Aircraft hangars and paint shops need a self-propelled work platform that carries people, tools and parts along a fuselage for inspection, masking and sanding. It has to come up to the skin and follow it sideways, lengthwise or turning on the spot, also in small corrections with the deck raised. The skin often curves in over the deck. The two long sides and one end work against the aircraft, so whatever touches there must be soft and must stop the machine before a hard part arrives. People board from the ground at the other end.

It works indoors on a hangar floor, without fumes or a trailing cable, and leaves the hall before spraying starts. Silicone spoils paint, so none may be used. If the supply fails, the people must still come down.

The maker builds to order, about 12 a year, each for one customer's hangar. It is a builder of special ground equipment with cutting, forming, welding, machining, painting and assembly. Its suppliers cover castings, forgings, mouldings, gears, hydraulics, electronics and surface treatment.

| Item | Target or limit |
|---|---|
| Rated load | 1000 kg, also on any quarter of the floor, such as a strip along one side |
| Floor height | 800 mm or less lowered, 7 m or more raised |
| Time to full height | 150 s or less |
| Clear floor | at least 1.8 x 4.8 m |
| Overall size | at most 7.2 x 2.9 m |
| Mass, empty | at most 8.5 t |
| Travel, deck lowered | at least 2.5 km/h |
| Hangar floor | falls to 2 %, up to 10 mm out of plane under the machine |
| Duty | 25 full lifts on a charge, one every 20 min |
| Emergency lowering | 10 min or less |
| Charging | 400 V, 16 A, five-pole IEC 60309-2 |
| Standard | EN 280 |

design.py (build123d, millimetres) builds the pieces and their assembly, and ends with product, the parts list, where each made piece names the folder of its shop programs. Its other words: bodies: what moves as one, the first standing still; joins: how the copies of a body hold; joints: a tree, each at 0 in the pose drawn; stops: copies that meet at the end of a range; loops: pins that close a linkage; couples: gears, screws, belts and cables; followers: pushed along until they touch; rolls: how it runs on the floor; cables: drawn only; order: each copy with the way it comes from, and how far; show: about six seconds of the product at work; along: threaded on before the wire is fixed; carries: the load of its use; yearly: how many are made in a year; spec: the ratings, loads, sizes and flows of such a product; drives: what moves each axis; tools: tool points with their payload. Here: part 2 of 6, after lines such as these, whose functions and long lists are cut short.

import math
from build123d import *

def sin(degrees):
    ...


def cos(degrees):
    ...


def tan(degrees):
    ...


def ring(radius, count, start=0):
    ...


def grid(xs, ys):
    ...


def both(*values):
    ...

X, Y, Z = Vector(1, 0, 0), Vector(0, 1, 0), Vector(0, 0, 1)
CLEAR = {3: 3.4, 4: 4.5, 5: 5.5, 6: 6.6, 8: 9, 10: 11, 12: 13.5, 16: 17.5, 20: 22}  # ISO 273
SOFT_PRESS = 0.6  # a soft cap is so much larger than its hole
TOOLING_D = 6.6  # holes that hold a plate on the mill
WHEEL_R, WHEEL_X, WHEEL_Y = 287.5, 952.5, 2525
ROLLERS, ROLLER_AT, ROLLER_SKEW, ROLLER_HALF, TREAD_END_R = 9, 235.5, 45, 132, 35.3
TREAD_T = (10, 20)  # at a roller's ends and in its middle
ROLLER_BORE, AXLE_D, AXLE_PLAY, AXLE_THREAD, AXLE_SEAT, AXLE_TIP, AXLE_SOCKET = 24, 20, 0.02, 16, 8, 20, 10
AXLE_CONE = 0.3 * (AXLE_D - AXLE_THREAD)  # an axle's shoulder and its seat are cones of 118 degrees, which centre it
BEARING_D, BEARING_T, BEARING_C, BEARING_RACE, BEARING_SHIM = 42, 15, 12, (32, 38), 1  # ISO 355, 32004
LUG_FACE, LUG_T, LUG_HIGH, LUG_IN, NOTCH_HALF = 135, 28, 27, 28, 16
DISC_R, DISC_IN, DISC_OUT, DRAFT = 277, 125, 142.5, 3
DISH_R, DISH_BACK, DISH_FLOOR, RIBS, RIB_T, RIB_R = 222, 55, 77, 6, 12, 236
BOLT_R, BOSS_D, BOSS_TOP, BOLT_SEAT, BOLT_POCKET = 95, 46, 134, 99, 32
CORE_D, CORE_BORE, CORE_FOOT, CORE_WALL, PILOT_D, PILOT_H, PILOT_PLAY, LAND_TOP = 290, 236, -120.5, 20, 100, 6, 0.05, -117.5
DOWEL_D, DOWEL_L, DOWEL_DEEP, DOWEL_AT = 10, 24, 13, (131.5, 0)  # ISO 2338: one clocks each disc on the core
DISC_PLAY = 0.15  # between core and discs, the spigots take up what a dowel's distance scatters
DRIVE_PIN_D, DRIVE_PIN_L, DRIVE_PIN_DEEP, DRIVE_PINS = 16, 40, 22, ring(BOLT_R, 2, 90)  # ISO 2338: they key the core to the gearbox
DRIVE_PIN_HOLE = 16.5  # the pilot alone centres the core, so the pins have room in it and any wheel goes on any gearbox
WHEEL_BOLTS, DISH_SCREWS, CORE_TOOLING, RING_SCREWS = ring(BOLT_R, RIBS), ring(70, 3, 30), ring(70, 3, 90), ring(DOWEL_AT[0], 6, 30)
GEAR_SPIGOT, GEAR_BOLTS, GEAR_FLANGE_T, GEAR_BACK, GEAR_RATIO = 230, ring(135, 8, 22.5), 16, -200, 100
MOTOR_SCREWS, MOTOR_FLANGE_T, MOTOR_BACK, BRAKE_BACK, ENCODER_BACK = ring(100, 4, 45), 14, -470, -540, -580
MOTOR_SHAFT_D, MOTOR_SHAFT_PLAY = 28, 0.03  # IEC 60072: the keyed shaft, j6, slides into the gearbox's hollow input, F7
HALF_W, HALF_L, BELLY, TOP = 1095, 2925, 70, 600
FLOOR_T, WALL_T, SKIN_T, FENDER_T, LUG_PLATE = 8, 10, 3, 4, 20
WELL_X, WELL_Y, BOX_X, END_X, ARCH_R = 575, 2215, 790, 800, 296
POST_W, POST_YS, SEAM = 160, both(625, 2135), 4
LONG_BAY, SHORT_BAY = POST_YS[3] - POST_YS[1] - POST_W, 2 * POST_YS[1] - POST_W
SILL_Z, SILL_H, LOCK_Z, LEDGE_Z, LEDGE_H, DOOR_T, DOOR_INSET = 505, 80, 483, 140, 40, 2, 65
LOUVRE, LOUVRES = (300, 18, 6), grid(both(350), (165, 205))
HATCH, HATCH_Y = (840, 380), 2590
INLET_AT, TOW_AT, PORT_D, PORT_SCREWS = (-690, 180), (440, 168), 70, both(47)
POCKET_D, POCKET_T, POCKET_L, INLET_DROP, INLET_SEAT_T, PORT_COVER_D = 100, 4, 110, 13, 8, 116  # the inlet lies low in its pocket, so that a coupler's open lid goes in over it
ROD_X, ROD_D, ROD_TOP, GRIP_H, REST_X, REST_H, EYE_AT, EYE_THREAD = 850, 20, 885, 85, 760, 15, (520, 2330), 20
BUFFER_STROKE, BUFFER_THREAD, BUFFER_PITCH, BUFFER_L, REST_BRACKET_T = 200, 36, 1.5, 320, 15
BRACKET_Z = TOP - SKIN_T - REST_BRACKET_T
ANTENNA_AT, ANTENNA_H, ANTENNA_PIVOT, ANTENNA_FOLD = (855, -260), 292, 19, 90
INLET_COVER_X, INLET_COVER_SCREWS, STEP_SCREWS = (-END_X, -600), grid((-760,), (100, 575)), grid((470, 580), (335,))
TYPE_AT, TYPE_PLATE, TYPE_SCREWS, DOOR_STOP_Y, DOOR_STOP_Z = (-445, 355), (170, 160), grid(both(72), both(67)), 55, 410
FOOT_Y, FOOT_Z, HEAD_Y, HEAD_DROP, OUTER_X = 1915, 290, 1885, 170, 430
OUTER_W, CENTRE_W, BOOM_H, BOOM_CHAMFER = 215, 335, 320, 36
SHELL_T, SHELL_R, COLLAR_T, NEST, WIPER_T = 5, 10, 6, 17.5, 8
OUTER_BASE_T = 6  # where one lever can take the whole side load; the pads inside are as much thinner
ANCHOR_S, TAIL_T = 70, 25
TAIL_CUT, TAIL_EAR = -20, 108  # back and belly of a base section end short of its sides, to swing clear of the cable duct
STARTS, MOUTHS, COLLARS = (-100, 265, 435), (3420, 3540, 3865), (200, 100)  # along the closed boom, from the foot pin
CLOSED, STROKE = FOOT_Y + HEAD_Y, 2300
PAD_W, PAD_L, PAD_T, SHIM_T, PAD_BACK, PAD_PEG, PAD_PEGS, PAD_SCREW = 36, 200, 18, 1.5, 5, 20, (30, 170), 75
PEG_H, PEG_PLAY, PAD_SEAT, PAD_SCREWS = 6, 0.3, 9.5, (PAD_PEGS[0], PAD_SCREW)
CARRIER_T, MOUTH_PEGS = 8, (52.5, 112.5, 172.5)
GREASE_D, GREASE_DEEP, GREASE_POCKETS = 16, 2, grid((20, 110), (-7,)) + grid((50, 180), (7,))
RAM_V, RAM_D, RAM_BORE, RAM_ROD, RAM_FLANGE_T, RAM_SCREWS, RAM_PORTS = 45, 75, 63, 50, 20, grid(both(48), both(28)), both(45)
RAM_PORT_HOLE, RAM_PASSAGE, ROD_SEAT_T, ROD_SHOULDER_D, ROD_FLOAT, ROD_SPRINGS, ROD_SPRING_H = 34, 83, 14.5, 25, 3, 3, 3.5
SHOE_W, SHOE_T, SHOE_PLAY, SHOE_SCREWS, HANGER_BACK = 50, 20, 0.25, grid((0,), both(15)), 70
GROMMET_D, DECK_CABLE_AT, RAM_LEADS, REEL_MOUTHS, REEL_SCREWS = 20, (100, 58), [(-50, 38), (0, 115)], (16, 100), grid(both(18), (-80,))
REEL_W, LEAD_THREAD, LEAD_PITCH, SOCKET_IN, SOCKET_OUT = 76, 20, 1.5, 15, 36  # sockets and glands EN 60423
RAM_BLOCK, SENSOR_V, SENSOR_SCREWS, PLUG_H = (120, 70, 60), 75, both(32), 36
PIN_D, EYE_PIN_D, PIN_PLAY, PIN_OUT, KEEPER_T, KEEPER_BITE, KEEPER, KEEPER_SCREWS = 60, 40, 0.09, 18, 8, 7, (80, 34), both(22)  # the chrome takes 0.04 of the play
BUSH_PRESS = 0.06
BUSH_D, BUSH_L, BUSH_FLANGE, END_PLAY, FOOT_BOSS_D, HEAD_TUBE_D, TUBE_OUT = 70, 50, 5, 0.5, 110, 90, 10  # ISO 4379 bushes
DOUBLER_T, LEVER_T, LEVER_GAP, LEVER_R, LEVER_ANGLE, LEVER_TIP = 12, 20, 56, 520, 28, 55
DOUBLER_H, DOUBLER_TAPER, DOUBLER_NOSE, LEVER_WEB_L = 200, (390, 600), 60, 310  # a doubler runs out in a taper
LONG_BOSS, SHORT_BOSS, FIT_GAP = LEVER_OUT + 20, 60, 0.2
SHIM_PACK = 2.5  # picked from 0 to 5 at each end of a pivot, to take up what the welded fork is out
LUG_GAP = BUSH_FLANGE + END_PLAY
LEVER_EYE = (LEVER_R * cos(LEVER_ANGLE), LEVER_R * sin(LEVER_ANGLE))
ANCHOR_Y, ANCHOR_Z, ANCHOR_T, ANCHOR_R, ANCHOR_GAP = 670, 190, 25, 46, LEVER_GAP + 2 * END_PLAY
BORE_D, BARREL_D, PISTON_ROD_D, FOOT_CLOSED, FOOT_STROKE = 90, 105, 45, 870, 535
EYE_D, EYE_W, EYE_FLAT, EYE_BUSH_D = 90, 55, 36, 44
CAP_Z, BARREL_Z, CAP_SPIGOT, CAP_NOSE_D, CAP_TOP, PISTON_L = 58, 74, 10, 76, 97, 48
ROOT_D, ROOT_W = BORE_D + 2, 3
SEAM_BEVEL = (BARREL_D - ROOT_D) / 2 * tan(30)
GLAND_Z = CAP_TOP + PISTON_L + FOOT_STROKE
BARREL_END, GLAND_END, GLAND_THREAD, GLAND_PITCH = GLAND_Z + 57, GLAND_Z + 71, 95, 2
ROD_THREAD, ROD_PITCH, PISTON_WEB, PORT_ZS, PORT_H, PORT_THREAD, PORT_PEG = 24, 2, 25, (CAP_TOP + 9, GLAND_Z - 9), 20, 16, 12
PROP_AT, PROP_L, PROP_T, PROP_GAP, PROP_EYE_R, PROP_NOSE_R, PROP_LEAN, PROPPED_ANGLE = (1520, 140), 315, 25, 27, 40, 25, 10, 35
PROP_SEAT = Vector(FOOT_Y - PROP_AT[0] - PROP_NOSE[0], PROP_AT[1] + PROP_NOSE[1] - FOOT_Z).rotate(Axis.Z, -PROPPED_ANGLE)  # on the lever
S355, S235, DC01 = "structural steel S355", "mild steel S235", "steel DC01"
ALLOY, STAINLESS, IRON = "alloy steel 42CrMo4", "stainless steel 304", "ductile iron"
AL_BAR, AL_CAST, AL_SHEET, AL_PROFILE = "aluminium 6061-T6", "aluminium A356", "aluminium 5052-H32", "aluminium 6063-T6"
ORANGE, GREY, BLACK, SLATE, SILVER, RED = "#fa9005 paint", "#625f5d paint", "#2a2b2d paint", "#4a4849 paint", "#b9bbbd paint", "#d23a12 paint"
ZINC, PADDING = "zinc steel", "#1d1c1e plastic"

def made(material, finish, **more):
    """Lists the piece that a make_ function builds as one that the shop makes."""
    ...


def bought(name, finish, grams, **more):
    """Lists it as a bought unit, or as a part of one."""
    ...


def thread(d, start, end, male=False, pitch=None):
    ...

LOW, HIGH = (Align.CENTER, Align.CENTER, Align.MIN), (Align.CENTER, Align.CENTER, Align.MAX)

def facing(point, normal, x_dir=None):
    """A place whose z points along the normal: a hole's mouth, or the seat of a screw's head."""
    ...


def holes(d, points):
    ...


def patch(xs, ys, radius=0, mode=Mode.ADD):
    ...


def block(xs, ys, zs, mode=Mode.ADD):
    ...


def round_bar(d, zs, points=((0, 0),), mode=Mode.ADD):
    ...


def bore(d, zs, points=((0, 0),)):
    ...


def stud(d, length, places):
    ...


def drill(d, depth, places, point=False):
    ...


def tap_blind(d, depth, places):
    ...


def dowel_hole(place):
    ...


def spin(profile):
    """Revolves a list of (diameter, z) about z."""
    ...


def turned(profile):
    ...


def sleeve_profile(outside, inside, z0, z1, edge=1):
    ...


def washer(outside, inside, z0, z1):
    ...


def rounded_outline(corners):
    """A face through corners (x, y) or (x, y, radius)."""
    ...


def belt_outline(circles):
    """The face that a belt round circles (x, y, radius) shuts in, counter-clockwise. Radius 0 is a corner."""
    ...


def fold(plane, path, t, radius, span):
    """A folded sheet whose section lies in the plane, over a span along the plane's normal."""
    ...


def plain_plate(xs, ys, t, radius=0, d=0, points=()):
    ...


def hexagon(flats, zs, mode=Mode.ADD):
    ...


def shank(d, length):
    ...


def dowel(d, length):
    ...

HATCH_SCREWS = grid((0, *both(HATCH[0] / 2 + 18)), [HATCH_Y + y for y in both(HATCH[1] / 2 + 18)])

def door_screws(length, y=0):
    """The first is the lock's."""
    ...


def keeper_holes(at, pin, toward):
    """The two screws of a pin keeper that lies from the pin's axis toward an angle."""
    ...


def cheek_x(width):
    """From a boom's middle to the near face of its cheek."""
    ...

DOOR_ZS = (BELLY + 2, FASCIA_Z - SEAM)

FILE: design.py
def louvre_hood(x, y, z):
    """A louvre's hood: open along its lower edge, falling to the other three."""
    length, width, high = LOUVRE
    with BuildPart(mode=Mode.PRIVATE) as hood:
        with BuildSketch(Plane.YZ.offset(x)):
            Polygon((y - width / 2, z), (y + width / 2, z), (y - width / 2, z + high), align=None)
        extrude(amount=length / 2, both=True)
        for side in (-1, 1):
            split(bisect_by=Plane((x + side * length / 2, y, z), z_dir=(-side, 0, -1)))
    return hood.part


def door(length, louvres=()):
    with BuildPart() as part:
        with BuildSketch():
            patch(both(length / 2 - SEAM), DOOR_ZS)
            holes(CLEAR[8], [(p.position.Y, p.position.Z) for p in door_screws(length)])
        extrude(amount=DOOR_T)
        for x, y in louvres:
            add(louvre_hood(x, y, DOOR_T))
            add(louvre_hood(x, y, 0), mode=Mode.SUBTRACT)
    return part.part


@made(DC01, ORANGE)
def make_louvred_door():
    return door(LONG_BAY, LOUVRES)


@made(DC01, ORANGE)
def make_battery_door():
    return door(SHORT_BAY)


@made(S235, ORANGE)
def make_hatch():
    return plain_plate(both(HATCH[0] / 2 + 35), [HATCH_Y + y for y in both(HATCH[1] / 2 + 35)], SKIN_T, 20, CLEAR[8], HATCH_SCREWS)


@made(S235, ORANGE)
def make_port_cover():
    with BuildPart() as part:
        with BuildSketch():
            Circle(PORT_COVER_D / 2)
            holes(20, [(0, 0)])  # finger hole
            holes(CLEAR[6], grid(PORT_SCREWS, (0,)))
        extrude(amount=FENDER_T)
    return part.part


@bought("push-in cap for a 100 hole, with finger hole", "#fa9005 plastic", 55, material="TPE")
def make_inlet_cap():
    return turned([(20, 0), (POCKET_D - 6, 0), (POCKET_D - 6, -FLOOR_T), (POCKET_D - 2, -FLOOR_T), (POCKET_D + SOFT_PRESS, 2 - FLOOR_T), (POCKET_D + SOFT_PRESS, 0),
                   (PORT_COVER_D, 0), (PORT_COVER_D, 3), (PORT_COVER_D - 4, 5), (20, 5)])


@made(DC01, ORANGE)
def make_inlet_cover():
    with BuildPart() as part:
        with BuildSketch():
            patch(INLET_COVER_X, (BELLY, TOP), 3)
            holes(120, [INLET_AT])
            holes(CLEAR[8], INLET_COVER_SCREWS)
        extrude(amount=DOOR_T)
    return part.part


@made(AL_SHEET, "aluminium")
def make_type_plate():
    return plain_plate(both(TYPE_PLATE[0] / 2), both(TYPE_PLATE[1] / 2), 1, 8, CLEAR[5], TYPE_SCREWS)


@made(AL_SHEET, "aluminium")
def make_load_plate():
    return plain_plate((440, 570), (175, 270), 1, 4)


@bought("flat knurled thumb screw DIN 653 M8 x 12", ORANGE, 35, threads=[thread(8, (0, 0, 0), (0, 0, -12), True)])
def make_thumb_screw():
    return turned([*shank(8, 12), (8, 0), (30, 0), (30, 5.5), (29, 6), (0, 6)])


@bought("screw-action panel lock M8 with wing handle", "black plastic", 25, threads=[thread(8, (0, 0, 0), (0, 0, -12), True)])
def make_door_lock():
    with BuildPart() as part:
        with BuildSketch():
            SlotOverall(42, 20)
        extrude(amount=6)
        round_bar(8, (-12, 0))
    return part.part


# The sinking deck pushes the four rods down into the chassis and folds the antenna over, so that its floor needs no hole
BUFFER = "oil-damped gas spring 200 N, rod 20, stroke 200, with neck thread M36 x 1.5"
ROD_LONG, GRIP_PEG, BUFFER_GUIDE, BUFFER_PISTON, BUFFER_BORE = ROD_TOP - TOP - GRIP_H, 40, 40, 15, 30


@bought(BUFFER, "black paint", 650, threads=[thread(BUFFER_THREAD, (0, 0, 0), (0, 0, BRACKET_Z - TOP), True, BUFFER_PITCH)])
def make_buffer_case():
    neck, bottom = BRACKET_Z - TOP, -BUFFER_GUIDE - BUFFER_PISTON - BUFFER_STROKE
    with BuildPart() as part:
        spin([(0, -BUFFER_L), (BUFFER_THREAD - 2, -BUFFER_L), (BUFFER_THREAD - 2, neck), (BUFFER_THREAD, neck), (BUFFER_THREAD, 0), (0, 0)])
        bore(ROD_D + 0.1, (-BUFFER_GUIDE, 0))
        bore(BUFFER_BORE, (bottom, -BUFFER_GUIDE))
        bore(4, (-5, 0), ring(14, 2))  # for a pin spanner
    return part.part


@bought(BUFFER, "chrome", 700)
def make_buffer_rod():
    piston, low = BUFFER_BORE - 0.1, -BUFFER_GUIDE - BUFFER_PISTON
    return turned([(0, low), (piston, low), (piston, -BUFFER_GUIDE), (ROD_D, -BUFFER_GUIDE), (ROD_D, ROD_LONG), (16, ROD_LONG), (16, ROD_LONG + GRIP_PEG - 1), (14, ROD_LONG + GRIP_PEG), (0, ROD_LONG + GRIP_PEG)])


@bought("push-on rubber grip 16 x 85", "black rubber", 45, material="rubber EPDM")
def make_rod_grip():
    return turned([(15.4, 0), (27, 0), (27, GRIP_H - 3), (21, GRIP_H), (0, GRIP_H), (0, GRIP_PEG), (15.4, GRIP_PEG)])


@bought("rubber buffer 60 x 15 with M10 x 28 stud", "black rubber", 110, threads=[thread(10, (0, 0, 0), (0, 0, -28), True)])
def make_deck_rest():
    return turned([*shank(10, 28), (10, 0), (60, 0), (60, REST_H - 2), (56, REST_H), (0, REST_H)])


@bought("swivel eye bolt M20, grade 10: 6 t along its axis, 2.3 t in any direction", ZINC, 470, threads=[thread(EYE_THREAD, (0, 0, 0), (0, 0, -30), True)])
def make_lashing_eye():
    with BuildPart() as part:
        spin([*shank(EYE_THREAD, 30), (EYE_THREAD, 0), (42, 0), (42, 8), (30, 16), (0, 16)])
        with Locations((0, 0, 38)):
            Torus(28, 8, rotation=(90, 0, 0))
    return part.part


ANTENNA = "radio antenna 433 MHz on a sprung fold-over foot M12"


@bought(ANTENNA, "black plastic", 60, threads=[thread(12, (0, 0, 0), (0, 0, -20), True)])
def make_antenna_foot():
    with BuildPart() as part:
        spin([*shank(12, 20), (12, 0), (40, 0), (38, 10), (0, 10)])
        block(both(13), (-13, 7), (10, ANTENNA_PIVOT + 12))
        block(both(9.1), both(9), (10, ANTENNA_PIVOT + 12), Mode.SUBTRACT)
        stud(5.9, 20, [facing((-10, 0, ANTENNA_PIVOT), X)])
    return part.part


@bought(ANTENNA, "black plastic", 60)
def make_antenna():
    ball = ANTENNA_H - ANTENNA_PIVOT - 6
    with BuildPart() as part:  # about its pivot
        spin([(0, 0), (18, 0), (18, 71), (26, 75), (26, 106), (13, 116), (10, ball), (0, ball)])
        stud(16, 16, [facing((-8, 0, 0), X)])
        with Locations((0, 0, ball)):
            Sphere(6)
        drill(6, 20, [facing((10, 0, 0), X)])
    return part.part


# ---------------------------------------------------------------- mecanum wheels
def roller_place(hand, k=0):
    """The middle of roller k: z along its axle toward the outer disc, x away from the wheel's axis."""
    return Rot(0, 0, k * 360 / ROLLERS) * facing((ROLLER_AT, 0, 0), (0, hand * sin(ROLLER_SKEW), cos(ROLLER_SKEW)), X)


def rim_wedge(hand, along, below, inside, level):
    """A wedge across the rim: one flank square to the axle at 'along', the other 'below' the axle. It is open at z = level."""
    y, z = (along + below) * sin(ROLLER_SKEW), (along - below) * cos(ROLLER_SKEW)
    with BuildPart(mode=Mode.PRIVATE) as wedge:
        with BuildSketch(Plane.YZ.offset(ROLLER_AT - inside - 10)):
            Polygon((hand * y, z), (hand * (y + level - z), level), (hand * (y - level + z), level), align=None)
        extrude(amount=100)
        split(bisect_by=Plane((ROLLER_AT - inside, 0, z), z_dir=(cos(DRAFT), 0, sin(DRAFT))))
    return wedge.part


def lugged_rim(hand, inside):
    """The ring of a side disc with its nine axle lugs. The mould parts at its inner face."""
    with BuildPart(mode=Mode.PRIVATE) as part:  # the patternmaker's R3 fillets at lugs and ribs are left off
        spin([(inside, DISC_IN), (2 * DISC_R + 60, DISC_IN), (2 * DISC_R + 60, DISC_OUT), (inside, DISC_OUT)])
        with PolarLocations(0, ROLLERS):
            add(rim_wedge(hand, LUG_FACE, LUG_HIGH, LUG_IN, DISC_IN + 1))
        with BuildSketch(Plane.XZ):
            add(rounded_outline([(0, DISH_BACK), (DISC_R - (DISC_IN - DISH_BACK) * tan(DRAFT), DISH_BACK), (DISC_R, DISC_IN), (DISC_R - 14 * tan(DRAFT), DISC_IN + 14), (DISC_R - 6, DISC_OUT + 1), (0, DISC_OUT + 1)]))
        revolve(axis=Axis.Z, mode=Mode.INTERSECT)
    return part.part


def rim(hand, inside):
    """With a notch behind each lug, for the axle's end."""
    with BuildPart(mode=Mode.PRIVATE) as part:
        add(lugged_rim(hand, inside))
        with PolarLocations(0, ROLLERS):
            add(rim_wedge(hand, LUG_FACE + LUG_T, NOTCH_HALF - 2, NOTCH_HALF, DISC_OUT + 1), mode=Mode.SUBTRACT)
    return part.part


def outer_casting(hand):
    """The dished disc with its ribs and bosses, before any hole."""
    with BuildPart(mode=Mode.PRIVATE) as part:
        with BuildSketch(Plane.XZ):
            with BuildLine():
                Polyline((BOLT_R + 30, DISH_FLOOR), (0, DISH_FLOOR), (0, DISH_BACK), (CORE_D / 2, DISH_BACK), (DISH_R - 22, DISC_IN - 12), (DISH_R - 6, DISC_IN), (DISH_R, DISC_IN), (DISH_R, DISC_OUT))
                RadiusArc((DISH_R, DISC_OUT), (BOLT_R + 30, DISH_FLOOR), -150)
            make_face()
        revolve(axis=Axis.Z)
        add(rim(hand, 2 * DISH_R))
        with BuildPart(mode=Mode.PRIVATE) as rib:
            with BuildSketch(Plane.YZ.offset(20)):
                foot = RIB_T / 2 + (DISC_OUT - DISH_BACK) * tan(DRAFT)
                Polygon((-foot, DISH_BACK), (foot, DISH_BACK), (RIB_T / 2, DISC_OUT), (-RIB_T / 2, DISC_OUT), align=None)
            extrude(amount=RIB_R)
            with BuildSketch(Plane.XZ):
                Polygon((20, DISH_FLOOR - 5), (CORE_D / 2, DISH_FLOOR - 5), (DISH_R - 4, DISC_OUT - 3), (DISH_R - 4, DISC_OUT - 0.5), (DISH_R - 50, DISC_OUT - 0.5), (BOLT_R, BOSS_TOP - 6), (20, BOSS_TOP - 6), align=None)
            extrude(amount=RIB_T, both=True, mode=Mode.INTERSECT)
        with PolarLocations(0, RIBS):
            add(rib.part)
        tall = BOSS_TOP - DISH_FLOOR + 5
        for d, points in ((BOSS_D, WHEEL_BOLTS), (BOSS_D + 18, [(0, 0)])):
            with Locations(*[(x, y, BOSS_TOP) for x, y in points]):
                Cone(d / 2 + tall * tan(DRAFT), d / 2, tall, align=HIGH)
        with Locations((0, 0, BOSS_TOP)):
            Cone(17, 21, 40, align=HIGH, mode=Mode.SUBTRACT)
    return part.part


def outer_disc(hand):
    with BuildPart() as part:
        add(outer_casting(hand))
        round_bar(PILOT_D - DISC_PLAY, (DISH_BACK - PILOT_H, DISH_BACK))
        bore(CLEAR[16], (DISH_BACK, BOSS_TOP), WHEEL_BOLTS)
        bore(BOLT_POCKET, (BOLT_SEAT, BOSS_TOP), WHEEL_BOLTS)
        tap_blind(8, 14, [facing((x, y, DISH_BACK), -Z) for x, y in DISH_SCREWS])
        dowel_hole(facing((*DOWEL_AT, DISH_BACK), -Z))
        drill(AXLE_D, LUG_T + 1, [roller_place(hand, k) * Pos(0, 0, LUG_FACE + LUG_T + 0.5) for k in range(ROLLERS)])
    return part.part


def inner_casting(hand):
    """Drawn the same way up as the outer disc; the wheel takes it turned over."""
    with BuildPart(mode=Mode.PRIVATE) as part:
        spin([(CORE_BORE, -CORE_FOOT), (CORE_D, -CORE_FOOT), (CORE_D, -LAND_TOP), (CORE_D + 16, -LAND_TOP), (CORE_D + 30, DISC_IN), (CORE_D + 30, DISC_OUT), (CORE_BORE, DISC_OUT)])
        add(rim(hand, CORE_D + 30))
    return part.part


RING_SEAT = DISC_OUT - 11


def inner_disc(hand):
    mouths = [roller_place(hand, k) * Pos(0, 0, LUG_FACE) * Rot(180, 0, 0) for k in range(ROLLERS)]
    with BuildPart() as part:
        add(inner_casting(hand))
        bore(CLEAR[10], (-CORE_FOOT, DISC_OUT), RING_SCREWS)
        bore(18, (RING_SEAT, DISC_OUT), RING_SCREWS)
        bore(DOWEL_D, (-CORE_FOOT, DISC_OUT), [DOWEL_AT])
        drill(AXLE_D, AXLE_SEAT, mouths, point=True)
        drill(AXLE_THREAD, LUG_T + 0.5, mouths)
    return part.part


def lug_threads(hand):
    return [thread(AXLE_THREAD, *[(roller_place(hand, k) * Pos(0, 0, LUG_FACE + s)).position for s in (AXLE_SEAT + AXLE_CONE, LUG_T)]) for k in range(ROLLERS)]


# The foundry ages the discs to T6; their routes count that with the casting
@made(AL_CAST, SILVER)
def make_right_outer_disc():
    return outer_disc(1)


@made(AL_CAST, SILVER)
def make_left_outer_disc():
    return outer_disc(-1)


@made(AL_CAST, SILVER, threads=lug_threads(1))
def make_right_inner_disc():
    return inner_disc(1)


@made(AL_CAST, SILVER, threads=lug_threads(-1))
def make_left_inner_disc():
    return inner_disc(-1)


CORE_SEAT = DISH_BACK - CORE_WALL


@made(AL_BAR, "aluminium")
def make_wheel_core():
    outside = CORE_D - DISC_PLAY
    with BuildPart() as part:
        spin([(CORE_BORE + 2, CORE_FOOT), (outside - 2, CORE_FOOT), (outside, CORE_FOOT + 1), (outside, DISH_BACK - 1), (outside - 2, DISH_BACK), (PILOT_D + 2, DISH_BACK), (PILOT_D, DISH_BACK - 1),
              (PILOT_D, CORE_SEAT + 1), (PILOT_D + 2, CORE_SEAT), (CORE_BORE, CORE_SEAT), (CORE_BORE, CORE_FOOT + 1)])
        bore(CLEAR[16], (CORE_SEAT, DISH_BACK), WHEEL_BOLTS)
        bore(DRIVE_PIN_HOLE, (CORE_SEAT, DISH_BACK), DRIVE_PINS)
        bore(CLEAR[8], (CORE_SEAT, DISH_BACK), DISH_SCREWS)
        bore(TOOLING_D, (CORE_SEAT, DISH_BACK), CORE_TOOLING)
        bore(15, (CORE_SEAT, CORE_SEAT + 12), DISH_SCREWS)
        tap_blind(10, 22, [facing((x, y, CORE_FOOT), -Z) for x, y in RING_SCREWS])
        dowel_hole(facing((*DOWEL_AT, CORE_FOOT), -Z))
        dowel_hole(Pos(*DOWEL_AT, DISH_BACK))
    return part.part


@bought(f"ISO2338 {DOWEL_D}x{DOWEL_L}", "steel", 15)
def make_wheel_dowel():
    return dowel(DOWEL_D, DOWEL_L)


@bought(f"ISO2338 {DRIVE_PIN_D}x{DRIVE_PIN_L}", "steel", 62)
def make_drive_pin():
    return dowel(DRIVE_PIN_D, DRIVE_PIN_L)


def barrel_arc(ends=0, middle=0):
    """The roller's outline, so much under its tread. It keeps the wheel round within 0.1."""
    return (TREAD_END_R - ends, -ROLLER_HALF), (WHEEL_R - ROLLER_AT - middle, 0), (TREAD_END_R - ends, ROLLER_HALF)


CUP_SEAT, CUP_Z = BEARING_D - 0.04, LUG_FACE - BEARING_T - BEARING_SHIM / 2  # P7 for the bearing's cup
RELIEF_Z = CUP_Z - 3


@made(AL_BAR, "aluminium")
def make_roller_core():
    arc = barrel_arc(*TREAD_T)
    seat, relief = CUP_SEAT / 2, BEARING_RACE[0] / 2 + 1
    inside = [(seat + 0.5, ROLLER_HALF), (seat, ROLLER_HALF - 0.5), (seat, CUP_Z), (relief, CUP_Z), (relief, RELIEF_Z), (ROLLER_BORE / 2, RELIEF_Z)]
    with BuildPart() as part:
        with BuildSketch(Plane.XZ):
            with BuildLine():
                ThreePointArc(*arc)
                Polyline(arc[2], *inside, *[(r, -z) for r, z in inside[::-1]], arc[0])
            make_face()
        revolve(axis=Axis.Z)
    return part.part


@made("rubber", "#7a5233 plastic")  # cross-linked polyurethane rubber of 95 Shore A, cured on the blasted and primed core, which two plugs centre by its bearing seats, and turned true
def make_roller_tread():
    outer, inner = barrel_arc(), barrel_arc(*TREAD_T)
    with BuildPart() as part:
        with BuildSketch(Plane.XZ):
            with BuildLine():
                ThreePointArc(*outer)
                ThreePointArc(*inner)
                Line(outer[0], inner[0])
                Line(outer[2], inner[2])
            make_face()
        revolve(axis=Axis.Z)
    return part.part


AXLE_SHOULDER, AXLE_END = -LUG_FACE - AXLE_SEAT, LUG_FACE + LUG_T + 3
AXLE_NECK_D, AXLE_NECK = 13, (AXLE_SHOULDER - AXLE_CONE - 3, AXLE_SHOULDER - AXLE_CONE)


@made(ALLOY, ZINC, threads=[thread(AXLE_THREAD, (0, 0, AXLE_NECK[0]), (0, 0, AXLE_SHOULDER - AXLE_TIP), True)])
def make_roller_axle():
    d, tip = AXLE_D - AXLE_PLAY, AXLE_SHOULDER - AXLE_TIP
    with BuildPart() as part:
        spin([(0, tip), (AXLE_NECK_D, tip), (AXLE_THREAD, tip + 1.5), (AXLE_THREAD, AXLE_NECK[0]), *[(AXLE_NECK_D, z) for z in AXLE_NECK], (AXLE_THREAD, AXLE_NECK[1]), (d, AXLE_SHOULDER), (d, AXLE_END - 1), (d - 2, AXLE_END), (0, AXLE_END)])
        drill(AXLE_SOCKET + 0.2, AXLE_SOCKET + 3, [Pos(0, 0, AXLE_END)], point=True)
        hexagon(AXLE_SOCKET, (AXLE_END - AXLE_SOCKET, AXLE_END), Mode.SUBTRACT)
    return part.part


ROLLER_BEARING = "sealed tapered roller bearing 32004"


@bought(ROLLER_BEARING, "steel", 65)
def make_bearing_cone():
    small, large = [d - 0.1 for d in BEARING_RACE]
    return turned([(AXLE_D, 0), (small, 0), (large, BEARING_C), (30, BEARING_C), (30, BEARING_T), (AXLE_D, BEARING_T)])


@bought(ROLLER_BEARING, "steel", 35)
def make_bearing_cup():
    return turned([(BEARING_RACE[0], 0), (BEARING_D, 0), (BEARING_D, BEARING_C), (BEARING_RACE[1], BEARING_C)])


@bought("shim ring DIN 988 20 x 28 x 1", "steel", 2)
def make_bearing_shim():
    return washer(28, AXLE_D + 0.1, 0, BEARING_SHIM)  # its thickness is picked to set the bearings' end play


# ---------------------------------------------------------------- wheel drives
GEARBOX = "planetary wheel gearbox 100:1, 3200 N m, with tapered wheel bearings and lip seal"
SERVO = "servo motor 48 V 3500 W, 11 N m at 3000 rpm, with spring brake 24 V and two-channel encoder"
GEAR_FACE = BOX_X - WHEEL_X

@bought(GEARBOX, "dark grey paint", 33000, threads=[thread(16, (x, y, GEAR_FACE), (x, y, GEAR_FACE + GEAR_FLANGE_T)) for x, y in GEAR_BOLTS] + [thread(10, (x, y, GEAR_BACK), (x, y, GEAR_BACK + 20)) for x, y in MOTOR_SCREWS])
def make_gearbox_case():
    front, spigot = GEAR_FACE + GEAR_FLANGE_T, GEAR_SPIGOT - 0.08
    with BuildPart() as part:
        spin([(110, GEAR_BACK), (spigot - 4, GEAR_BACK), (spigot, GEAR_BACK + 2), (spigot, GEAR_FACE), (300, GEAR_FACE), (300, front), (220, front), (220, -2), (216, 0), (160, 0), (160, -30), (190, -30), (190, -120), (60, -120), (60, -150), (80, -150), (80, -170), (60, -170), (60, GEAR_BACK + 5), (110, GEAR_BACK + 5)])
        bore(16, (GEAR_FACE, front), GEAR_BOLTS)
        bore(10, (GEAR_BACK, GEAR_BACK + 20), MOTOR_SCREWS)
    return part.part


@bought(GEARBOX, "steel", 21000, threads=[thread(16, (x, y, CORE_SEAT), (x, y, 1)) for x, y in WHEEL_BOLTS])
def make_gearbox_output():
    pilot = PILOT_D - PILOT_PLAY
    with BuildPart() as part:
        spin([(0, -119.9), (189.9, -119.9), (189.9, -30.1), (159.9, -30.1), (159.9, 1), (226, 1), (226, CORE_SEAT - 2), (222, CORE_SEAT), (pilot, CORE_SEAT), (pilot, CORE_SEAT + PILOT_H - 1), (pilot - 2, CORE_SEAT + PILOT_H), (0, CORE_SEAT + PILOT_H)])
        bore(16, (1, CORE_SEAT), WHEEL_BOLTS)
        bore(DRIVE_PIN_D, (CORE_SEAT - DRIVE_PIN_DEEP, CORE_SEAT), DRIVE_PINS)
    return part.part


@bought(GEARBOX, "steel", 1400)
def make_gearbox_sun():
    with BuildPart() as part:
        spin([(MOTOR_SHAFT_D, -191), (MOTOR_SHAFT_D + 2, -192), (59.9, -192), (59.9, -169.9), (79.9, -169.9), (79.9, -150.1), (59.9, -150.1), (59.9, -120.4), (0, -120.4), (0, -145), (MOTOR_SHAFT_D, -145)])
        block((0, 17.3), both(4), (-192, -145), Mode.SUBTRACT)  # keyway DIN 6885
    return part.part


MOTOR_PLUG = (-96, 0, MOTOR_BACK + 10)


@bought(SERVO, "black paint", 19000)
def make_motor_stator():
    neck = GEAR_BACK - MOTOR_FLANGE_T
    fins = [point for z in range(neck - 30, MOTOR_BACK + 70, -20) for point in ((160, z), (176, z), (176, z - 8), (160, z - 8))]
    with BuildPart() as part:
        spin([(35.1, GEAR_BACK + 4), (109.95, GEAR_BACK + 4), (109.95, GEAR_BACK), (224, GEAR_BACK), (224, neck), (160, neck), *fins, (160, MOTOR_BACK), (35.1, MOTOR_BACK), (35.1, MOTOR_BACK + 25), (92, MOTOR_BACK + 25), (92, neck - 16), (35.1, neck - 16)])
        bore(CLEAR[10], (neck, GEAR_BACK), MOTOR_SCREWS)
        block((-112, -70), both(18), (MOTOR_BACK + 30, MOTOR_BACK + 62))
        round_bar(34, (MOTOR_PLUG[2], MOTOR_BACK + 30), [MOTOR_PLUG[:2]])  # the terminal box's M32 gland, for power and brake
    return part.part


@bought(SERVO, "steel", 8000)
def make_motor_rotor():
    front, back, shaft = GEAR_BACK - MOTOR_FLANGE_T - 16.1, MOTOR_BACK + 25.1, MOTOR_SHAFT_D - MOTOR_SHAFT_PLAY
    with BuildPart() as part:
        spin([(0, -148), (shaft - 2, -148), (shaft, -149), (shaft, -194), (35, -194), (35, front), (90, front), (90, back), (35, back), (35, MOTOR_BACK - 10), (115, MOTOR_BACK - 10), (115, MOTOR_BACK - 20), (14, MOTOR_BACK - 20), (14, ENCODER_BACK + 12), (0, ENCODER_BACK + 12)])
        block((0, 17), both(4), (-188, -152))  # key DIN 6885
    return part.part


@bought(SERVO, ZINC, 4200)
def make_motor_brake():
    return turned([(40, MOTOR_BACK), (145, MOTOR_BACK), (145, BRAKE_BACK + 3), (139, BRAKE_BACK), (40, BRAKE_BACK), (40, MOTOR_BACK - 20.2), (120, MOTOR_BACK - 20.2), (120, MOTOR_BACK - 9.8), (40, MOTOR_BACK - 9.8)])


@bought(SERVO, "aluminium", 300)
def make_motor_encoder():
    return turned([(14.1, BRAKE_BACK), (58, BRAKE_BACK), (58, ENCODER_BACK), (14, ENCODER_BACK), (14, ENCODER_BACK - 14), (0, ENCODER_BACK - 14), (0, ENCODER_BACK + 10), (14.1, ENCODER_BACK + 10)])


# ---------------------------------------------------------------- booms: eight-sided sections of two folded channels
def half_section(width, stage, under=0):
    """From the middle of the +x side over the back to that of the -x side, so far under the section's outside."""
    x, y, cut = width / 2 - stage * NEST - under, BOOM_H / 2 - stage * NEST - under, BOOM_CHAMFER - under * (1 - tan(22.5))
    return [(x, 0), (x, y - cut), (x - cut, y), (cut - x, y), (-x, y - cut), (-x, 0)]


def whole_section(width, stage, under=0):
    corners = half_section(width, stage, under)[1:-1]
    return rounded_outline([(side * x, side * y, SHELL_R + SHELL_T - under) for side in (1, -1) for x, y in corners])


def pad_places(width, stage, under, end, way, steps=(0,)):
    """On a channel's two chamfers, whose loads pass edgewise into back and sides: z points out of the boom, x away from the section's end."""
    _, (x0, y0), (x1, y1), *_ = half_section(width, stage, under)
    return [facing((side * (x0 + x1) / 2, (y0 + y1) / 2, end), (side, 1, 0), way) * Pos(PAD_BACK + step, 0) for side in (-1, 1) for step in steps]


def pad_screws(width, stage):
    return pad_places(width, stage, -COLLAR_T, MOUTHS[stage], -Z, PAD_SCREWS)


def shell_t(width, stage):
    return OUTER_BASE_T if width == OUTER_W and stage == 0 else SHELL_T


def half_shell(width, stage):
    with BuildPart() as part:
        fold(Plane.XY, half_section(width, stage), shell_t(width, stage), SHELL_R, (STARTS[stage], MOUTHS[stage]))
        if stage == 0:
            block(both(width), (TAIL_EAR, BOOM_H), (STARTS[0], TAIL_CUT), Mode.SUBTRACT)
        if stage < 2:
            drill(CLEAR[8], COLLAR_T + shell_t(width, stage) + 1, pad_screws(width, stage))
        if stage > 0:
            drill(PAD_PEG, SHELL_T + 1, pad_places(width, stage, 0, STARTS[stage], Z, PAD_PEGS))
            drill(5, SHELL_T + 1, pad_places(width, stage, 0, STARTS[stage], Z, [PAD_SCREW]))
        if stage != 1:
            drill((HEAD_TUBE_D if stage else FOOT_BOSS_D) + FIT_GAP, width, [facing((width / 2, 0, CLOSED if stage else 0), X)])
    return part.part


def half_collar(width, stage):
    with BuildPart() as part:
        fold(Plane.XY, half_section(width, stage, -COLLAR_T), COLLAR_T, SHELL_R + SHELL_T, (MOUTHS[stage] - COLLARS[stage], MOUTHS[stage]))
        drill(CLEAR[8], COLLAR_T + 1, pad_screws(width, stage))
    return part.part


def half_wiper(width, stage):
    with BuildPart() as part:
        with BuildSketch():
            add(whole_section(width, stage, -COLLAR_T))
            add(whole_section(width, stage + 1, -1), mode=Mode.SUBTRACT)
            patch(both(width), (0, BOOM_H), mode=Mode.INTERSECT)
        extrude(amount=WIPER_T)
    return part.part


def ram_screws(v):
    return [(x, v + y) for x, y in RAM_SCREWS]


def lead_ways(width, stage):
    return RAM_LEADS[stage:] + ([DECK_CABLE_AT] if width == CENTRE_W else [])


def reels(width, stage):
    """Each lead that goes on through the next section's plate has a reel for that section's stroke."""
    return lead_ways(width, stage + 1) if stage < 2 else []


def reel_screws(width, stage):
    return [(u + x, v + y) for u, v in reels(width, stage) for x, y in REEL_SCREWS]


def tail_plate(width, stage):
    """The base's plate takes the lower rod; the middle one's the lower barrel and the upper rod; the top one's the upper barrel, and lets the lower one pass with its shoe."""
    with BuildPart() as part:
        with BuildSketch():
            add(whole_section(width, stage, 0 if stage else shell_t(width, stage) + FIT_GAP / 2))
            if stage < 2:
                v = RAM_V if stage else -RAM_V
                holes(ROD_SHOULDER_D + ROD_FLOAT, [(0, v)])
                holes(RAM_PORT_HOLE, grid(RAM_PORTS, (v,)))  # for M16 x 1.5 fittings and their 22 socket spanner
                holes(CLEAR[6], reel_screws(width, stage))
            if stage == 0:
                holes(5, grid(SENSOR_SCREWS, (SENSOR_V,)))
            else:
                holes(RAM_D + 2, [(0, both(RAM_V)[stage - 1])])
                holes(10, ram_screws(both(RAM_V)[stage - 1]))
            if stage == 2:
                holes(RAM_PASSAGE, [(0, -RAM_V)])
                patch(both(SHOE_W / 2 + 3), (-BOOM_H, RAM_V), mode=Mode.SUBTRACT)
            for at in lead_ways(width, stage):
                holes(LEAD_THREAD if stage else GROMMET_D, [at])
        extrude(amount=TAIL_T)
    return part.part


def head_cap(width):
    with BuildPart() as part:
        with BuildSketch():
            add(whole_section(width, 2))
            holes(LEAD_THREAD, [DECK_CABLE_AT if width == CENTRE_W else (0, -60)])  # for the deck cable's gland, or a breather
        extrude(amount=SHELL_T)
    return part.part


def tube_half(width):
    return width / 2 - 2 * NEST + TUBE_OUT


def head_tube(width):
    return turned(sleeve_profile(HEAD_TUBE_D, BUSH_D, -tube_half(width), tube_half(width))[:7] + [(BUSH_D, tube_half(width) - BUSH_L), (BUSH_D - 4, tube_half(width) - BUSH_L), (BUSH_D - 4, BUSH_L - tube_half(width)), (BUSH_D, BUSH_L - tube_half(width)), (BUSH_D, 1 - tube_half(width))])


@made(S355, GREY)
def make_outer_base_shell():
    return half_shell(OUTER_W, 0)


@made(S355, GREY)
def make_outer_base_plate():
    return tail_plate(OUTER_W, 0)


@made(S355, GREY)
def make_outer_base_collar():
    return half_collar(OUTER_W, 0)


@made("rubber NBR", "black rubber")
def make_outer_base_wiper():
    return half_wiper(OUTER_W, 0)


@made(S355, GREY)
def make_outer_middle_shell():
    return half_shell(OUTER_W, 1)


@made(S355, GREY)
def make_outer_middle_plate():
    return tail_plate(OUTER_W, 1)


@made(S355, GREY)
def make_outer_middle_collar():
    return half_collar(OUTER_W, 1)


@made("rubber NBR", "black rubber")
def make_outer_middle_wiper():
    return half_wiper(OUTER_W, 1)


@made(S355, GREY)
def make_outer_top_shell():
    return half_shell(OUTER_W, 2)


@made(S355, GREY)
def make_outer_top_plate():
    return tail_plate(OUTER_W, 2)


@made(S355, BLACK)
def make_outer_head_cap():
    return head_cap(OUTER_W)


@made(S355, GREY)
def make_outer_head_tube():
    return head_tube(OUTER_W)


@made(S355, GREY)
def make_centre_base_shell():
    return half_shell(CENTRE_W, 0)


@made(S355, GREY)
def make_centre_base_plate():
    return tail_plate(CENTRE_W, 0)


@made(S355, GREY)
def make_centre_base_collar():
    return half_collar(CENTRE_W, 0)


@made("rubber NBR", "black rubber")
def make_centre_base_wiper():
    return half_wiper(CENTRE_W, 0)


@made(S355, GREY)
def make_centre_middle_shell():
    return half_shell(CENTRE_W, 1)


@made(S355, GREY)
def make_centre_middle_plate():
    return tail_plate(CENTRE_W, 1)


@made(S355, GREY)
def make_centre_middle_collar():
    return half_collar(CENTRE_W, 1)


@made("rubber NBR", "black rubber")
def make_centre_middle_wiper():
    return half_wiper(CENTRE_W, 1)


@made(S355, GREY)
def make_centre_top_shell():
    return half_shell(CENTRE_W, 2)


@made(S355, GREY)
def make_centre_top_plate():
    return tail_plate(CENTRE_W, 2)


@made(S355, BLACK)
def make_centre_head_cap():
    return head_cap(CENTRE_W)


@made(S355, GREY)
def make_centre_head_tube():
    return head_tube(CENTRE_W)


def grommet(t):
    lip = GROMMET_D + 5
    return turned([(9, -3), (lip, -3), (lip, 0), (GROMMET_D, 0), (GROMMET_D, t), (lip, t), (lip, t + 3), (9, t + 3)])


@bought("cable gland M20 x 1.5, IP68, with strain relief, for 6 to 12 mm", "grey plastic", 12, threads=[thread(LEAD_THREAD, (0, 0, 0), (0, 0, -8), True, LEAD_PITCH)])
def make_cable_gland():
    with BuildPart() as part:
        hexagon(24, (0, 4))
        spin([*shank(LEAD_THREAD, 8), (LEAD_THREAD, 8), (23, 8), (23, 20), (16, 26), (0, 26)])
        bore(10, (-8, 26))
    return part.part


@bought("bulkhead connector M20 x 1.5, eight-way, IP67, with screw-locked plug and cable clamp for 300 N", ZINC, 90, threads=[thread(LEAD_THREAD, (0, 0, 0), (0, 0, -SOCKET_IN), True, LEAD_PITCH)])
def make_lead_connector():
    """A reel's lead ends here, so that the plate takes the reel's pull. A fixed cable goes on from its back."""
    with BuildPart() as part:
        hexagon(24, (0, 6))
        spin([*shank(LEAD_THREAD, SOCKET_IN), (LEAD_THREAD, 8), (22, 8), (22, 20), (18, 20), (18, SOCKET_OUT - 3), (12, SOCKET_OUT), (0, SOCKET_OUT)])
    return part.part


@bought("rubber grommet for a 20 hole in 25 plate", "black rubber", 11, material="rubber EPDM")
def make_tail_grommet():
    return grommet(TAIL_T)


@bought("rubber grommet for a 20 hole in 20 plate", "black rubber", 10, material="rubber EPDM")
def make_arch_grommet():
    return grommet(LUG_PLATE)


@bought("spring cable reel with eight-way slip ring and 3.5 m of 8 mm cable", "grey plastic", 1600, threads=[thread(6, (x, y, 0), (x, y, 12)) for x, y in REEL_SCREWS])
def make_cable_reel():
    """It pays out one stroke in use. Drawn right out, its plug reaches the section's mouth, where it is coupled before the next section goes in."""
    with BuildPart() as part:  # about the line of its cable
        block(both(30), (-95, -15), (0, 14))
        stud(112, REEL_W, [facing((-REEL_W / 2, -55, sum(REEL_MOUTHS) / 2), X)])
        round_bar(16, REEL_MOUTHS)
        bore(6, (0, 12), REEL_SCREWS)
    return part.part


THIN_PAD_T = PAD_T + SHELL_T - OUTER_BASE_T  # in the outer base sections


def tail_pad(t):
    with BuildPart() as part:  # the pegs take the drag
        block((0, PAD_L), both(PAD_W / 2), (0, t))
        round_bar(PAD_PEG - PEG_PLAY, (-PEG_H, 0), grid(PAD_PEGS, (0,)))
        bore(CLEAR[5], (0, t), [(PAD_SCREW, 0)])
        bore(10, (PAD_SEAT, t), [(PAD_SCREW, 0)])
        bore(GREASE_D, (t - GREASE_DEEP, t), GREASE_POCKETS)
    return part.part


@made("acetal (POM)", "white plastic")
def make_tail_pad():
    return tail_pad(PAD_T)


@made("acetal (POM)", "white plastic")
def make_thin_tail_pad():
    return tail_pad(THIN_PAD_T)


def mouth_pad(t):
    """Its thickness t counts the carrier."""
    with BuildPart() as part:  # its pegs pass the drag to the steel carrier
        block((0, PAD_L), both(PAD_W / 2), (0, t - CARRIER_T))
        round_bar(PAD_PEG - PEG_PLAY, (t - CARRIER_T, t - 1), grid(MOUTH_PEGS, (0,)))
        bore(GREASE_D, (0, GREASE_DEEP), GREASE_POCKETS)
    return part.part


@made("acetal (POM)", "white plastic")
def make_mouth_pad():
    return mouth_pad(PAD_T)


@made("acetal (POM)", "white plastic")
def make_thin_mouth_pad():
    return mouth_pad(THIN_PAD_T)


@made(S355, ZINC)
def make_pad_carrier():
    with BuildPart() as part:
        with BuildSketch():
            patch((0, PAD_L), both(PAD_W / 2), 3)
            holes(PAD_PEG, grid(MOUTH_PEGS, (0,)))
            holes(8, grid(PAD_SCREWS, (0,)))
        extrude(amount=CARRIER_T)
    return part.part


@made(STAINLESS, "stainless steel")
def make_pad_shim():
    with BuildPart() as part:  # its thickness is picked to leave 0.25 at the pad
        with BuildSketch():
            patch((0, PAD_L), both(PAD_W / 2), 3)
            holes(PAD_PEG + 1, grid(PAD_PEGS, (0,)))
            holes(CLEAR[8], [(PAD_SCREW, 0)])
        extrude(amount=SHIM_T)
    return part.part


@made(S355, GREY)
def make_doubler():
    half = [(STARTS[0] + 10, DOUBLER_H / 2, 25), (DOUBLER_TAPER[0], DOUBLER_H / 2, 200), (DOUBLER_TAPER[1], DOUBLER_NOSE / 2, 30)]
    with BuildPart() as part:  # x along the boom
        with BuildSketch():
            add(rounded_outline([(s, -v, r) for s, v, r in half] + half[::-1]))
            holes(FOOT_BOSS_D + FIT_GAP, [(0, 0)])
        extrude(amount=DOUBLER_T)
    return part.part


LEVER_KEEPER = 180 + LEVER_ANGLE + 20


@made(S355, SLATE)
def make_lever():
    with BuildPart() as part:  # x along the boom
        with BuildSketch():
            add(belt_outline([(0, 0, 80), (430, -35, 30), (*LEVER_EYE, LEVER_TIP)]))
            holes(FOOT_BOSS_D + FIT_GAP, [(0, 0)])
            holes(EYE_PIN_D, [LEVER_EYE])
            holes(10, keeper_holes(LEVER_EYE, EYE_PIN_D, LEVER_KEEPER))
            s, v, _ = PROP_SEAT
            add(belt_outline([(s, v, PROP_NOSE_R + 0.5), (s - 95, v - 60, 0), (s + 35, v - 60, 0)]), mode=Mode.SUBTRACT)  # seat for the service strut
        extrude(amount=LEVER_T)
    return part.part


@made(S355, SLATE)
def make_lever_web():
    return plain_plate((0, LEVER_WEB_L), (0, LEVER_GAP), LEVER_T)


def foot_boss(length):
    """z = 0 is the face that the bush's flange lies on."""
    return turned([(BUSH_D - 4, -length), (FOOT_BOSS_D - 2, -length), (FOOT_BOSS_D, 1 - length), (FOOT_BOSS_D, -1), (FOOT_BOSS_D - 2, 0), (BUSH_D + 2, 0), (BUSH_D, -1), (BUSH_D, -BUSH_L), (BUSH_D - 4, -BUSH_L)])


@made(S355, GREY)
def make_long_boss():
    return foot_boss(LONG_BOSS)


@made(S355, GREY)
def make_short_boss():
    return foot_boss(SHORT_BOSS)


@bought("flanged bronze bush ISO 4379 F 60 x 70 x 50, graphite-plugged", "bronze", 520, material="phosphor bronze")
def make_pivot_bush():
    end = BUSH_FLANGE - BUSH_L
    return turned([(PIN_D, end), (BUSH_D - 1, end), (BUSH_D + BUSH_PRESS, end + 2), (BUSH_D + BUSH_PRESS, 0), (BUSH_D + 10, 0), (BUSH_D + 10, BUSH_FLANGE), (PIN_D + 2, BUSH_FLANGE), (PIN_D, BUSH_FLANGE - 1)])


@bought("pack of shim rings DIN 988 60 x 75", "steel", 31)
def make_pivot_shim():
    return washer(75, PIN_D + 0.2, 0, SHIM_PACK)


def pin(d, length):
    """z = 0 is the lug's face; the keeper's slot lies above it."""
    d -= PIN_PLAY
    with BuildPart() as part:
        spin([(0, -length), (d - 3, -length), (d, 3 - length), (d, PIN_OUT - 1.5), (d - 3, PIN_OUT), (6, PIN_OUT), (0, PIN_OUT - 3 * tan(60))])  # with its centre hole
        block(((d + PIN_PLAY) / 2 - KEEPER_BITE, d), both(d), (0, KEEPER_T + 0.2), Mode.SUBTRACT)
    return part.part


def head_lug_x(width):
    return tube_half(width) + LUG_GAP + SHIM_PACK


@made(ALLOY, "chrome")
def make_outer_foot_pin():
    return pin(PIN_D, WELL_X - OUTER_X + cheek_x(OUTER_W) + LUG_PLATE)


@made(ALLOY, "chrome")
def make_centre_foot_pin():
    return pin(PIN_D, 2 * (cheek_x(CENTRE_W) + LUG_PLATE))


PIN_PLUG = PIN_OUT + 14


def load_pin(width):
    """Its keeper holds it square to the deck, so that the three pins together weigh the deck's load at any height. Its second axis reads the booms' forcing along the deck."""
    with BuildPart() as part:
        add(pin(PIN_D, 2 * (head_lug_x(width) + LUG_PLATE) + 3))
        round_bar(14, (PIN_OUT - 6, PIN_PLUG))
    return part.part


@bought("two-axis load-measuring pin 60 x 224, 30 kN down and 80 kN across, two channels, 24 V, M12 plug", "stainless steel", 5000)
def make_outer_load_pin():
    return load_pin(OUTER_W)


@bought("two-axis load-measuring pin 60 x 344, 30 kN down and 80 kN across, two channels, 24 V, M12 plug", "stainless steel", 7500)
def make_centre_load_pin():
    return load_pin(CENTRE_W)


@made(ALLOY, "chrome")
def make_anchor_pin():
    return pin(EYE_PIN_D, LUG_PLATE + 2 * ANCHOR_T + LEVER_GAP + 2 * END_PLAY + 2)


@made(ALLOY, "chrome")
def make_lever_pin():
    return pin(EYE_PIN_D, 2 * LEVER_T + LEVER_GAP + 3)


@made(ALLOY, "chrome")
def make_strut_pin():
    return pin(EYE_PIN_D, 2 * LUG_PLATE + PROP_GAP + 4)


@made(S355, ZINC)
def make_pin_keeper():
    return plain_plate((0, KEEPER[1]), both(KEEPER[0] / 2), KEEPER_T, 4, CLEAR[10], grid((KEEPER[1] / 2 + 3,), KEEPER_SCREWS))  # after DIN 15058


RAM = "hydraulic cylinder 63/50 x 2300, 210 bar, fed through its rod, with through-feed, normally open stage valve 24 V, holding valve that relieves at 210 bar, and CANopen length transducer"
RAM_TAIL, RAM_GLAND, RAM_PISTON = STARTS[1] - ANCHOR_S - 2 * TAIL_T - ROD_SEAT_T, 60, 60
RAM_NOSE, ROD_SHOULDER = RAM_GLAND + STROKE + RAM_PISTON + 140, ROD_SEAT_T + TAIL_T + ROD_SPRINGS * ROD_SPRING_H


@bought(RAM, "black paint", 30000, threads=[thread(8, (x, y, RAM_NOSE), (x, y, RAM_NOSE - 16)) for x, y in SHOE_SCREWS])
def make_stage_barrel():
    end = RAM_GLAND + STROKE + RAM_PISTON
    with BuildPart() as part:
        with BuildSketch():
            RectangleRounded(120, 82, 10)
            holes(CLEAR[10], RAM_SCREWS)
        extrude(amount=-RAM_FLANGE_T)
        spin([(0, 0), (RAM_D, 0), (RAM_D, RAM_NOSE - 20), (RAM_D - 16, RAM_NOSE), (0, RAM_NOSE)])
        bore(8, (RAM_NOSE - 16, RAM_NOSE), SHOE_SCREWS)
        bore(RAM_ROD + 0.1, (-RAM_FLANGE_T, RAM_GLAND))
        bore(RAM_BORE, (RAM_GLAND, end))
    return part.part


@bought(RAM, "chrome", 27000, threads=[thread(20, (0, 0, -RAM_TAIL), (0, 0, 36 - RAM_TAIL))])
def make_stage_rod():
    with BuildPart() as part:
        with Locations((0, 0, -RAM_TAIL)):
            Box(*RAM_BLOCK, align=LOW)
        round_bar(RAM_ROD, (-RAM_TAIL, RAM_GLAND + STROKE))
        round_bar(RAM_BORE - 0.1, (RAM_GLAND + STROKE, RAM_GLAND + STROKE + RAM_PISTON))
        bore(20, (-RAM_TAIL, 36 - RAM_TAIL))
    return part.part


# A rod's foot pushes on a spherical seat. Its shoulder screw only loads three disc springs in series, which keep 1.5 of travel, so the foot can rock and shift
@bought("spherical washer and conical seat DIN 6319 C and D, 25", "blackened steel", 110)
def make_rod_seat():
    return turned([(28, 0), (44, 0), (44, 9.5), (37, 9.5), (44, 12.1), (44, ROD_SEAT_T), (ROD_SHOULDER_D, ROD_SEAT_T), (ROD_SHOULDER_D, 6.3), (28, 6.9)])


@bought("disc spring DIN 2093 A 50 x 25.4 x 3", "blackened steel", 34)
def make_rod_spring():
    return turned([(25.4, 0.5), (46, 0), (50, 0), (50, 3), (29, ROD_SPRING_H), (25.4, ROD_SPRING_H)])  # as fitted: free, it is 4.1 high


@bought("shoulder screw ISO 7379 25 x 50, M20", "blackened steel", 370, threads=[thread(20, (0, 0, 0), (0, 0, -27), True)])
def make_rod_screw():
    d, top = ROD_SHOULDER_D - 0.05, ROD_SHOULDER + 16
    with BuildPart() as part:
        spin([*shank(20, 27), (20, 0), (d, 0), (d, ROD_SHOULDER), (36, ROD_SHOULDER), (36, top), (0, top)])
        hexagon(12, (top - 10, top), Mode.SUBTRACT)
    return part.part


RAM_TO_WALL = BOOM_H / 2 - 2 * NEST - SHELL_T - RAM_V


@made("acetal (POM)", "white plastic")
def make_ram_shoe():
    """Carries the lower barrel's nose, and slides on the top section's belly."""
    return plain_plate(both(SHOE_W / 2), (SHOE_PLAY - RAM_TO_WALL, 30), SHOE_T, 4, CLEAR[8], SHOE_SCREWS)


@made(S355, GREY)
def make_ram_hanger():
    """Carries the upper barrel's nose, under the top section's back."""
    with BuildPart() as part:
        with BuildSketch():
            add(belt_outline([(0, 0, 50), (SHOE_W / 2, RAM_TO_WALL, 0), (-SHOE_W / 2, RAM_TO_WALL, 0)]))
            holes(RAM_D + 1, [(0, 0)])
        extrude(amount=FLOOR_T)
    return part.part


def plug_box(length, width, plugs):
    with BuildPart() as part:
        with BuildSketch():
            RectangleRounded(length, width, 6)
            holes(CLEAR[5], grid(SENSOR_SCREWS, (0,)))
        extrude(amount=24)
        bore(10, (4, 24), grid(SENSOR_SCREWS, (0,)))
        round_bar(14, (24, PLUG_H), grid(plugs.values(), (0,)))
    return part.part


BOOM_PLUGS = {"upper ram": -55, "bus": -15, "lower ram": 15, "coils": 55}


@bought("CANopen junction box 24 V IP67 with two-channel inclinometer, M12 plugs", "black plastic", 240)
def make_boom_box():
    return plug_box(130, 36, BOOM_PLUGS)


@bought("inclinometer 24 V, two channels, CANopen, M12 plug", "black plastic", 150)
def make_inclinometer():
    with BuildPart() as part:
        with BuildSketch():
            RectangleRounded(78, 36, 5)
            holes(CLEAR[5], grid(SENSOR_SCREWS, (0,)))
        extrude(amount=4)
        block(both(24), both(18), (4, 24))
        round_bar(12, (24, PLUG_H))
    return part.part


# ---------------------------------------------------------------- foot cylinders, z from the anchor pin, closed
@made(S355, BLACK)
def make_cylinder_eye():
    with BuildPart() as part:
        spin(sleeve_profile(EYE_D, EYE_BUSH_D, -EYE_W / 2, EYE_W / 2))
        block((EYE_FLAT, EYE_D), both(EYE_D), both(EYE_W), Mode.SUBTRACT)
    return part.part


@bought("wrapped bronze bush ISO 3547 40 x 44 x 50, PTFE-lined", "bronze", 110, material="phosphor bronze")
def make_eye_bush():
    return turned(sleeve_profile(EYE_BUSH_D + BUSH_PRESS, EYE_PIN_D, -25, 25, 0.5))


@made(S355, BLACK)
def make_cylinder_cap():
    plug, neck = BORE_D - 0.1, BARREL_Z + CAP_SPIGOT
    seam = [(BARREL_D, BARREL_Z - ROOT_W - SEAM_BEVEL), (ROOT_D, BARREL_Z - ROOT_W), (ROOT_D, BARREL_Z), (plug, BARREL_Z)]
    return turned([(0, EYE_FLAT), (PISTON_ROD_D, EYE_FLAT), (PISTON_ROD_D, CAP_Z), (BARREL_D - 4, CAP_Z), (BARREL_D, CAP_Z + 2), *seam,
                   (plug, neck - 1), (plug - 2, neck), (CAP_NOSE_D, neck), (CAP_NOSE_D, CAP_TOP - 1), (CAP_NOSE_D - 2, CAP_TOP), (0, CAP_TOP)])


PORTS = [facing((0, BARREL_D / 2, z), Y, X) for z in PORT_ZS]


CONE_Z, THREAD_Z, GLAND_CORE = GLAND_Z + 18, GLAND_Z + 31, GLAND_THREAD - 1.08 * GLAND_PITCH
THREAD_RELIEF = (GLAND_THREAD + 0.5, THREAD_Z - 6, THREAD_Z)


@made(S355, BLACK, threads=[thread(GLAND_THREAD, (0, 0, BARREL_END), (0, 0, THREAD_Z), pitch=GLAND_PITCH)])
def make_cylinder_barrel():
    """Honed H8 once its port bosses are welded on. The cap is welded last, and each cylinder is proved at 375 bar."""
    with BuildPart() as part:
        spin([(BORE_D, BARREL_Z), (ROOT_D, BARREL_Z), (BARREL_D, BARREL_Z + SEAM_BEVEL), (BARREL_D, BARREL_END), (GLAND_THREAD + 1, BARREL_END), (GLAND_THREAD, BARREL_END - 0.5),
              *groove(GLAND_THREAD, THREAD_RELIEF)[:0:-1], (GLAND_CORE, THREAD_RELIEF[1]), (BORE_D, CONE_Z)])  # the cone leads the seals into the bore
        drill(PORT_PEG, 12, PORTS)
    return part.part


@made(S355, BLACK, threads=[thread(PORT_THREAD, (0, 0, PORT_H), (0, 0, PORT_H - 12), pitch=1.5)])
def make_port_boss():
    peg, core = PORT_PEG - 0.1, PORT_THREAD - 1.5  # port ISO 9974 M16 x 1.5
    return turned([(8, -4), (peg, -4), (peg, 0), (26, 0), (26, PORT_H), (PORT_THREAD, PORT_H), (PORT_THREAD, PORT_H - 12), (core, PORT_H - 12), (core, PORT_H - 15), (8, PORT_H - 17)])


# Grooves as (diameter of the floor, from, to): ISO 5597, ISO 6195, ISO 7425 and ISO 3601
BACKUP_Z, BACKUP_T = GLAND_Z + 10, 1.4  # a back-up ring shares the groove of the gland's O-ring, on the side away from the oil
ROD_SEAL, ROD_WIPER, GLAND_RING = (55, GLAND_Z + 40, GLAND_Z + 48), (53, GLAND_END - 9, GLAND_END - 4), (85.2, GLAND_Z + 6, BACKUP_Z + BACKUP_T)
PISTON_SEAL, GUIDE_RING, ROD_RING = (79, CAP_TOP + 15, CAP_TOP + 19.2), (85, CAP_TOP + 24, CAP_TOP + 33.7), (20, CAP_TOP + 35, CAP_TOP + 38.3)
SPANNER_HOLES, SQUEEZE, WIPER_MOUTH = ring(42, 4, 45), 0.7, 50.5


def groove(d, seat):
    floor, start, end = seat
    return [(d, start), (floor, start), (floor, end), (d, end)]
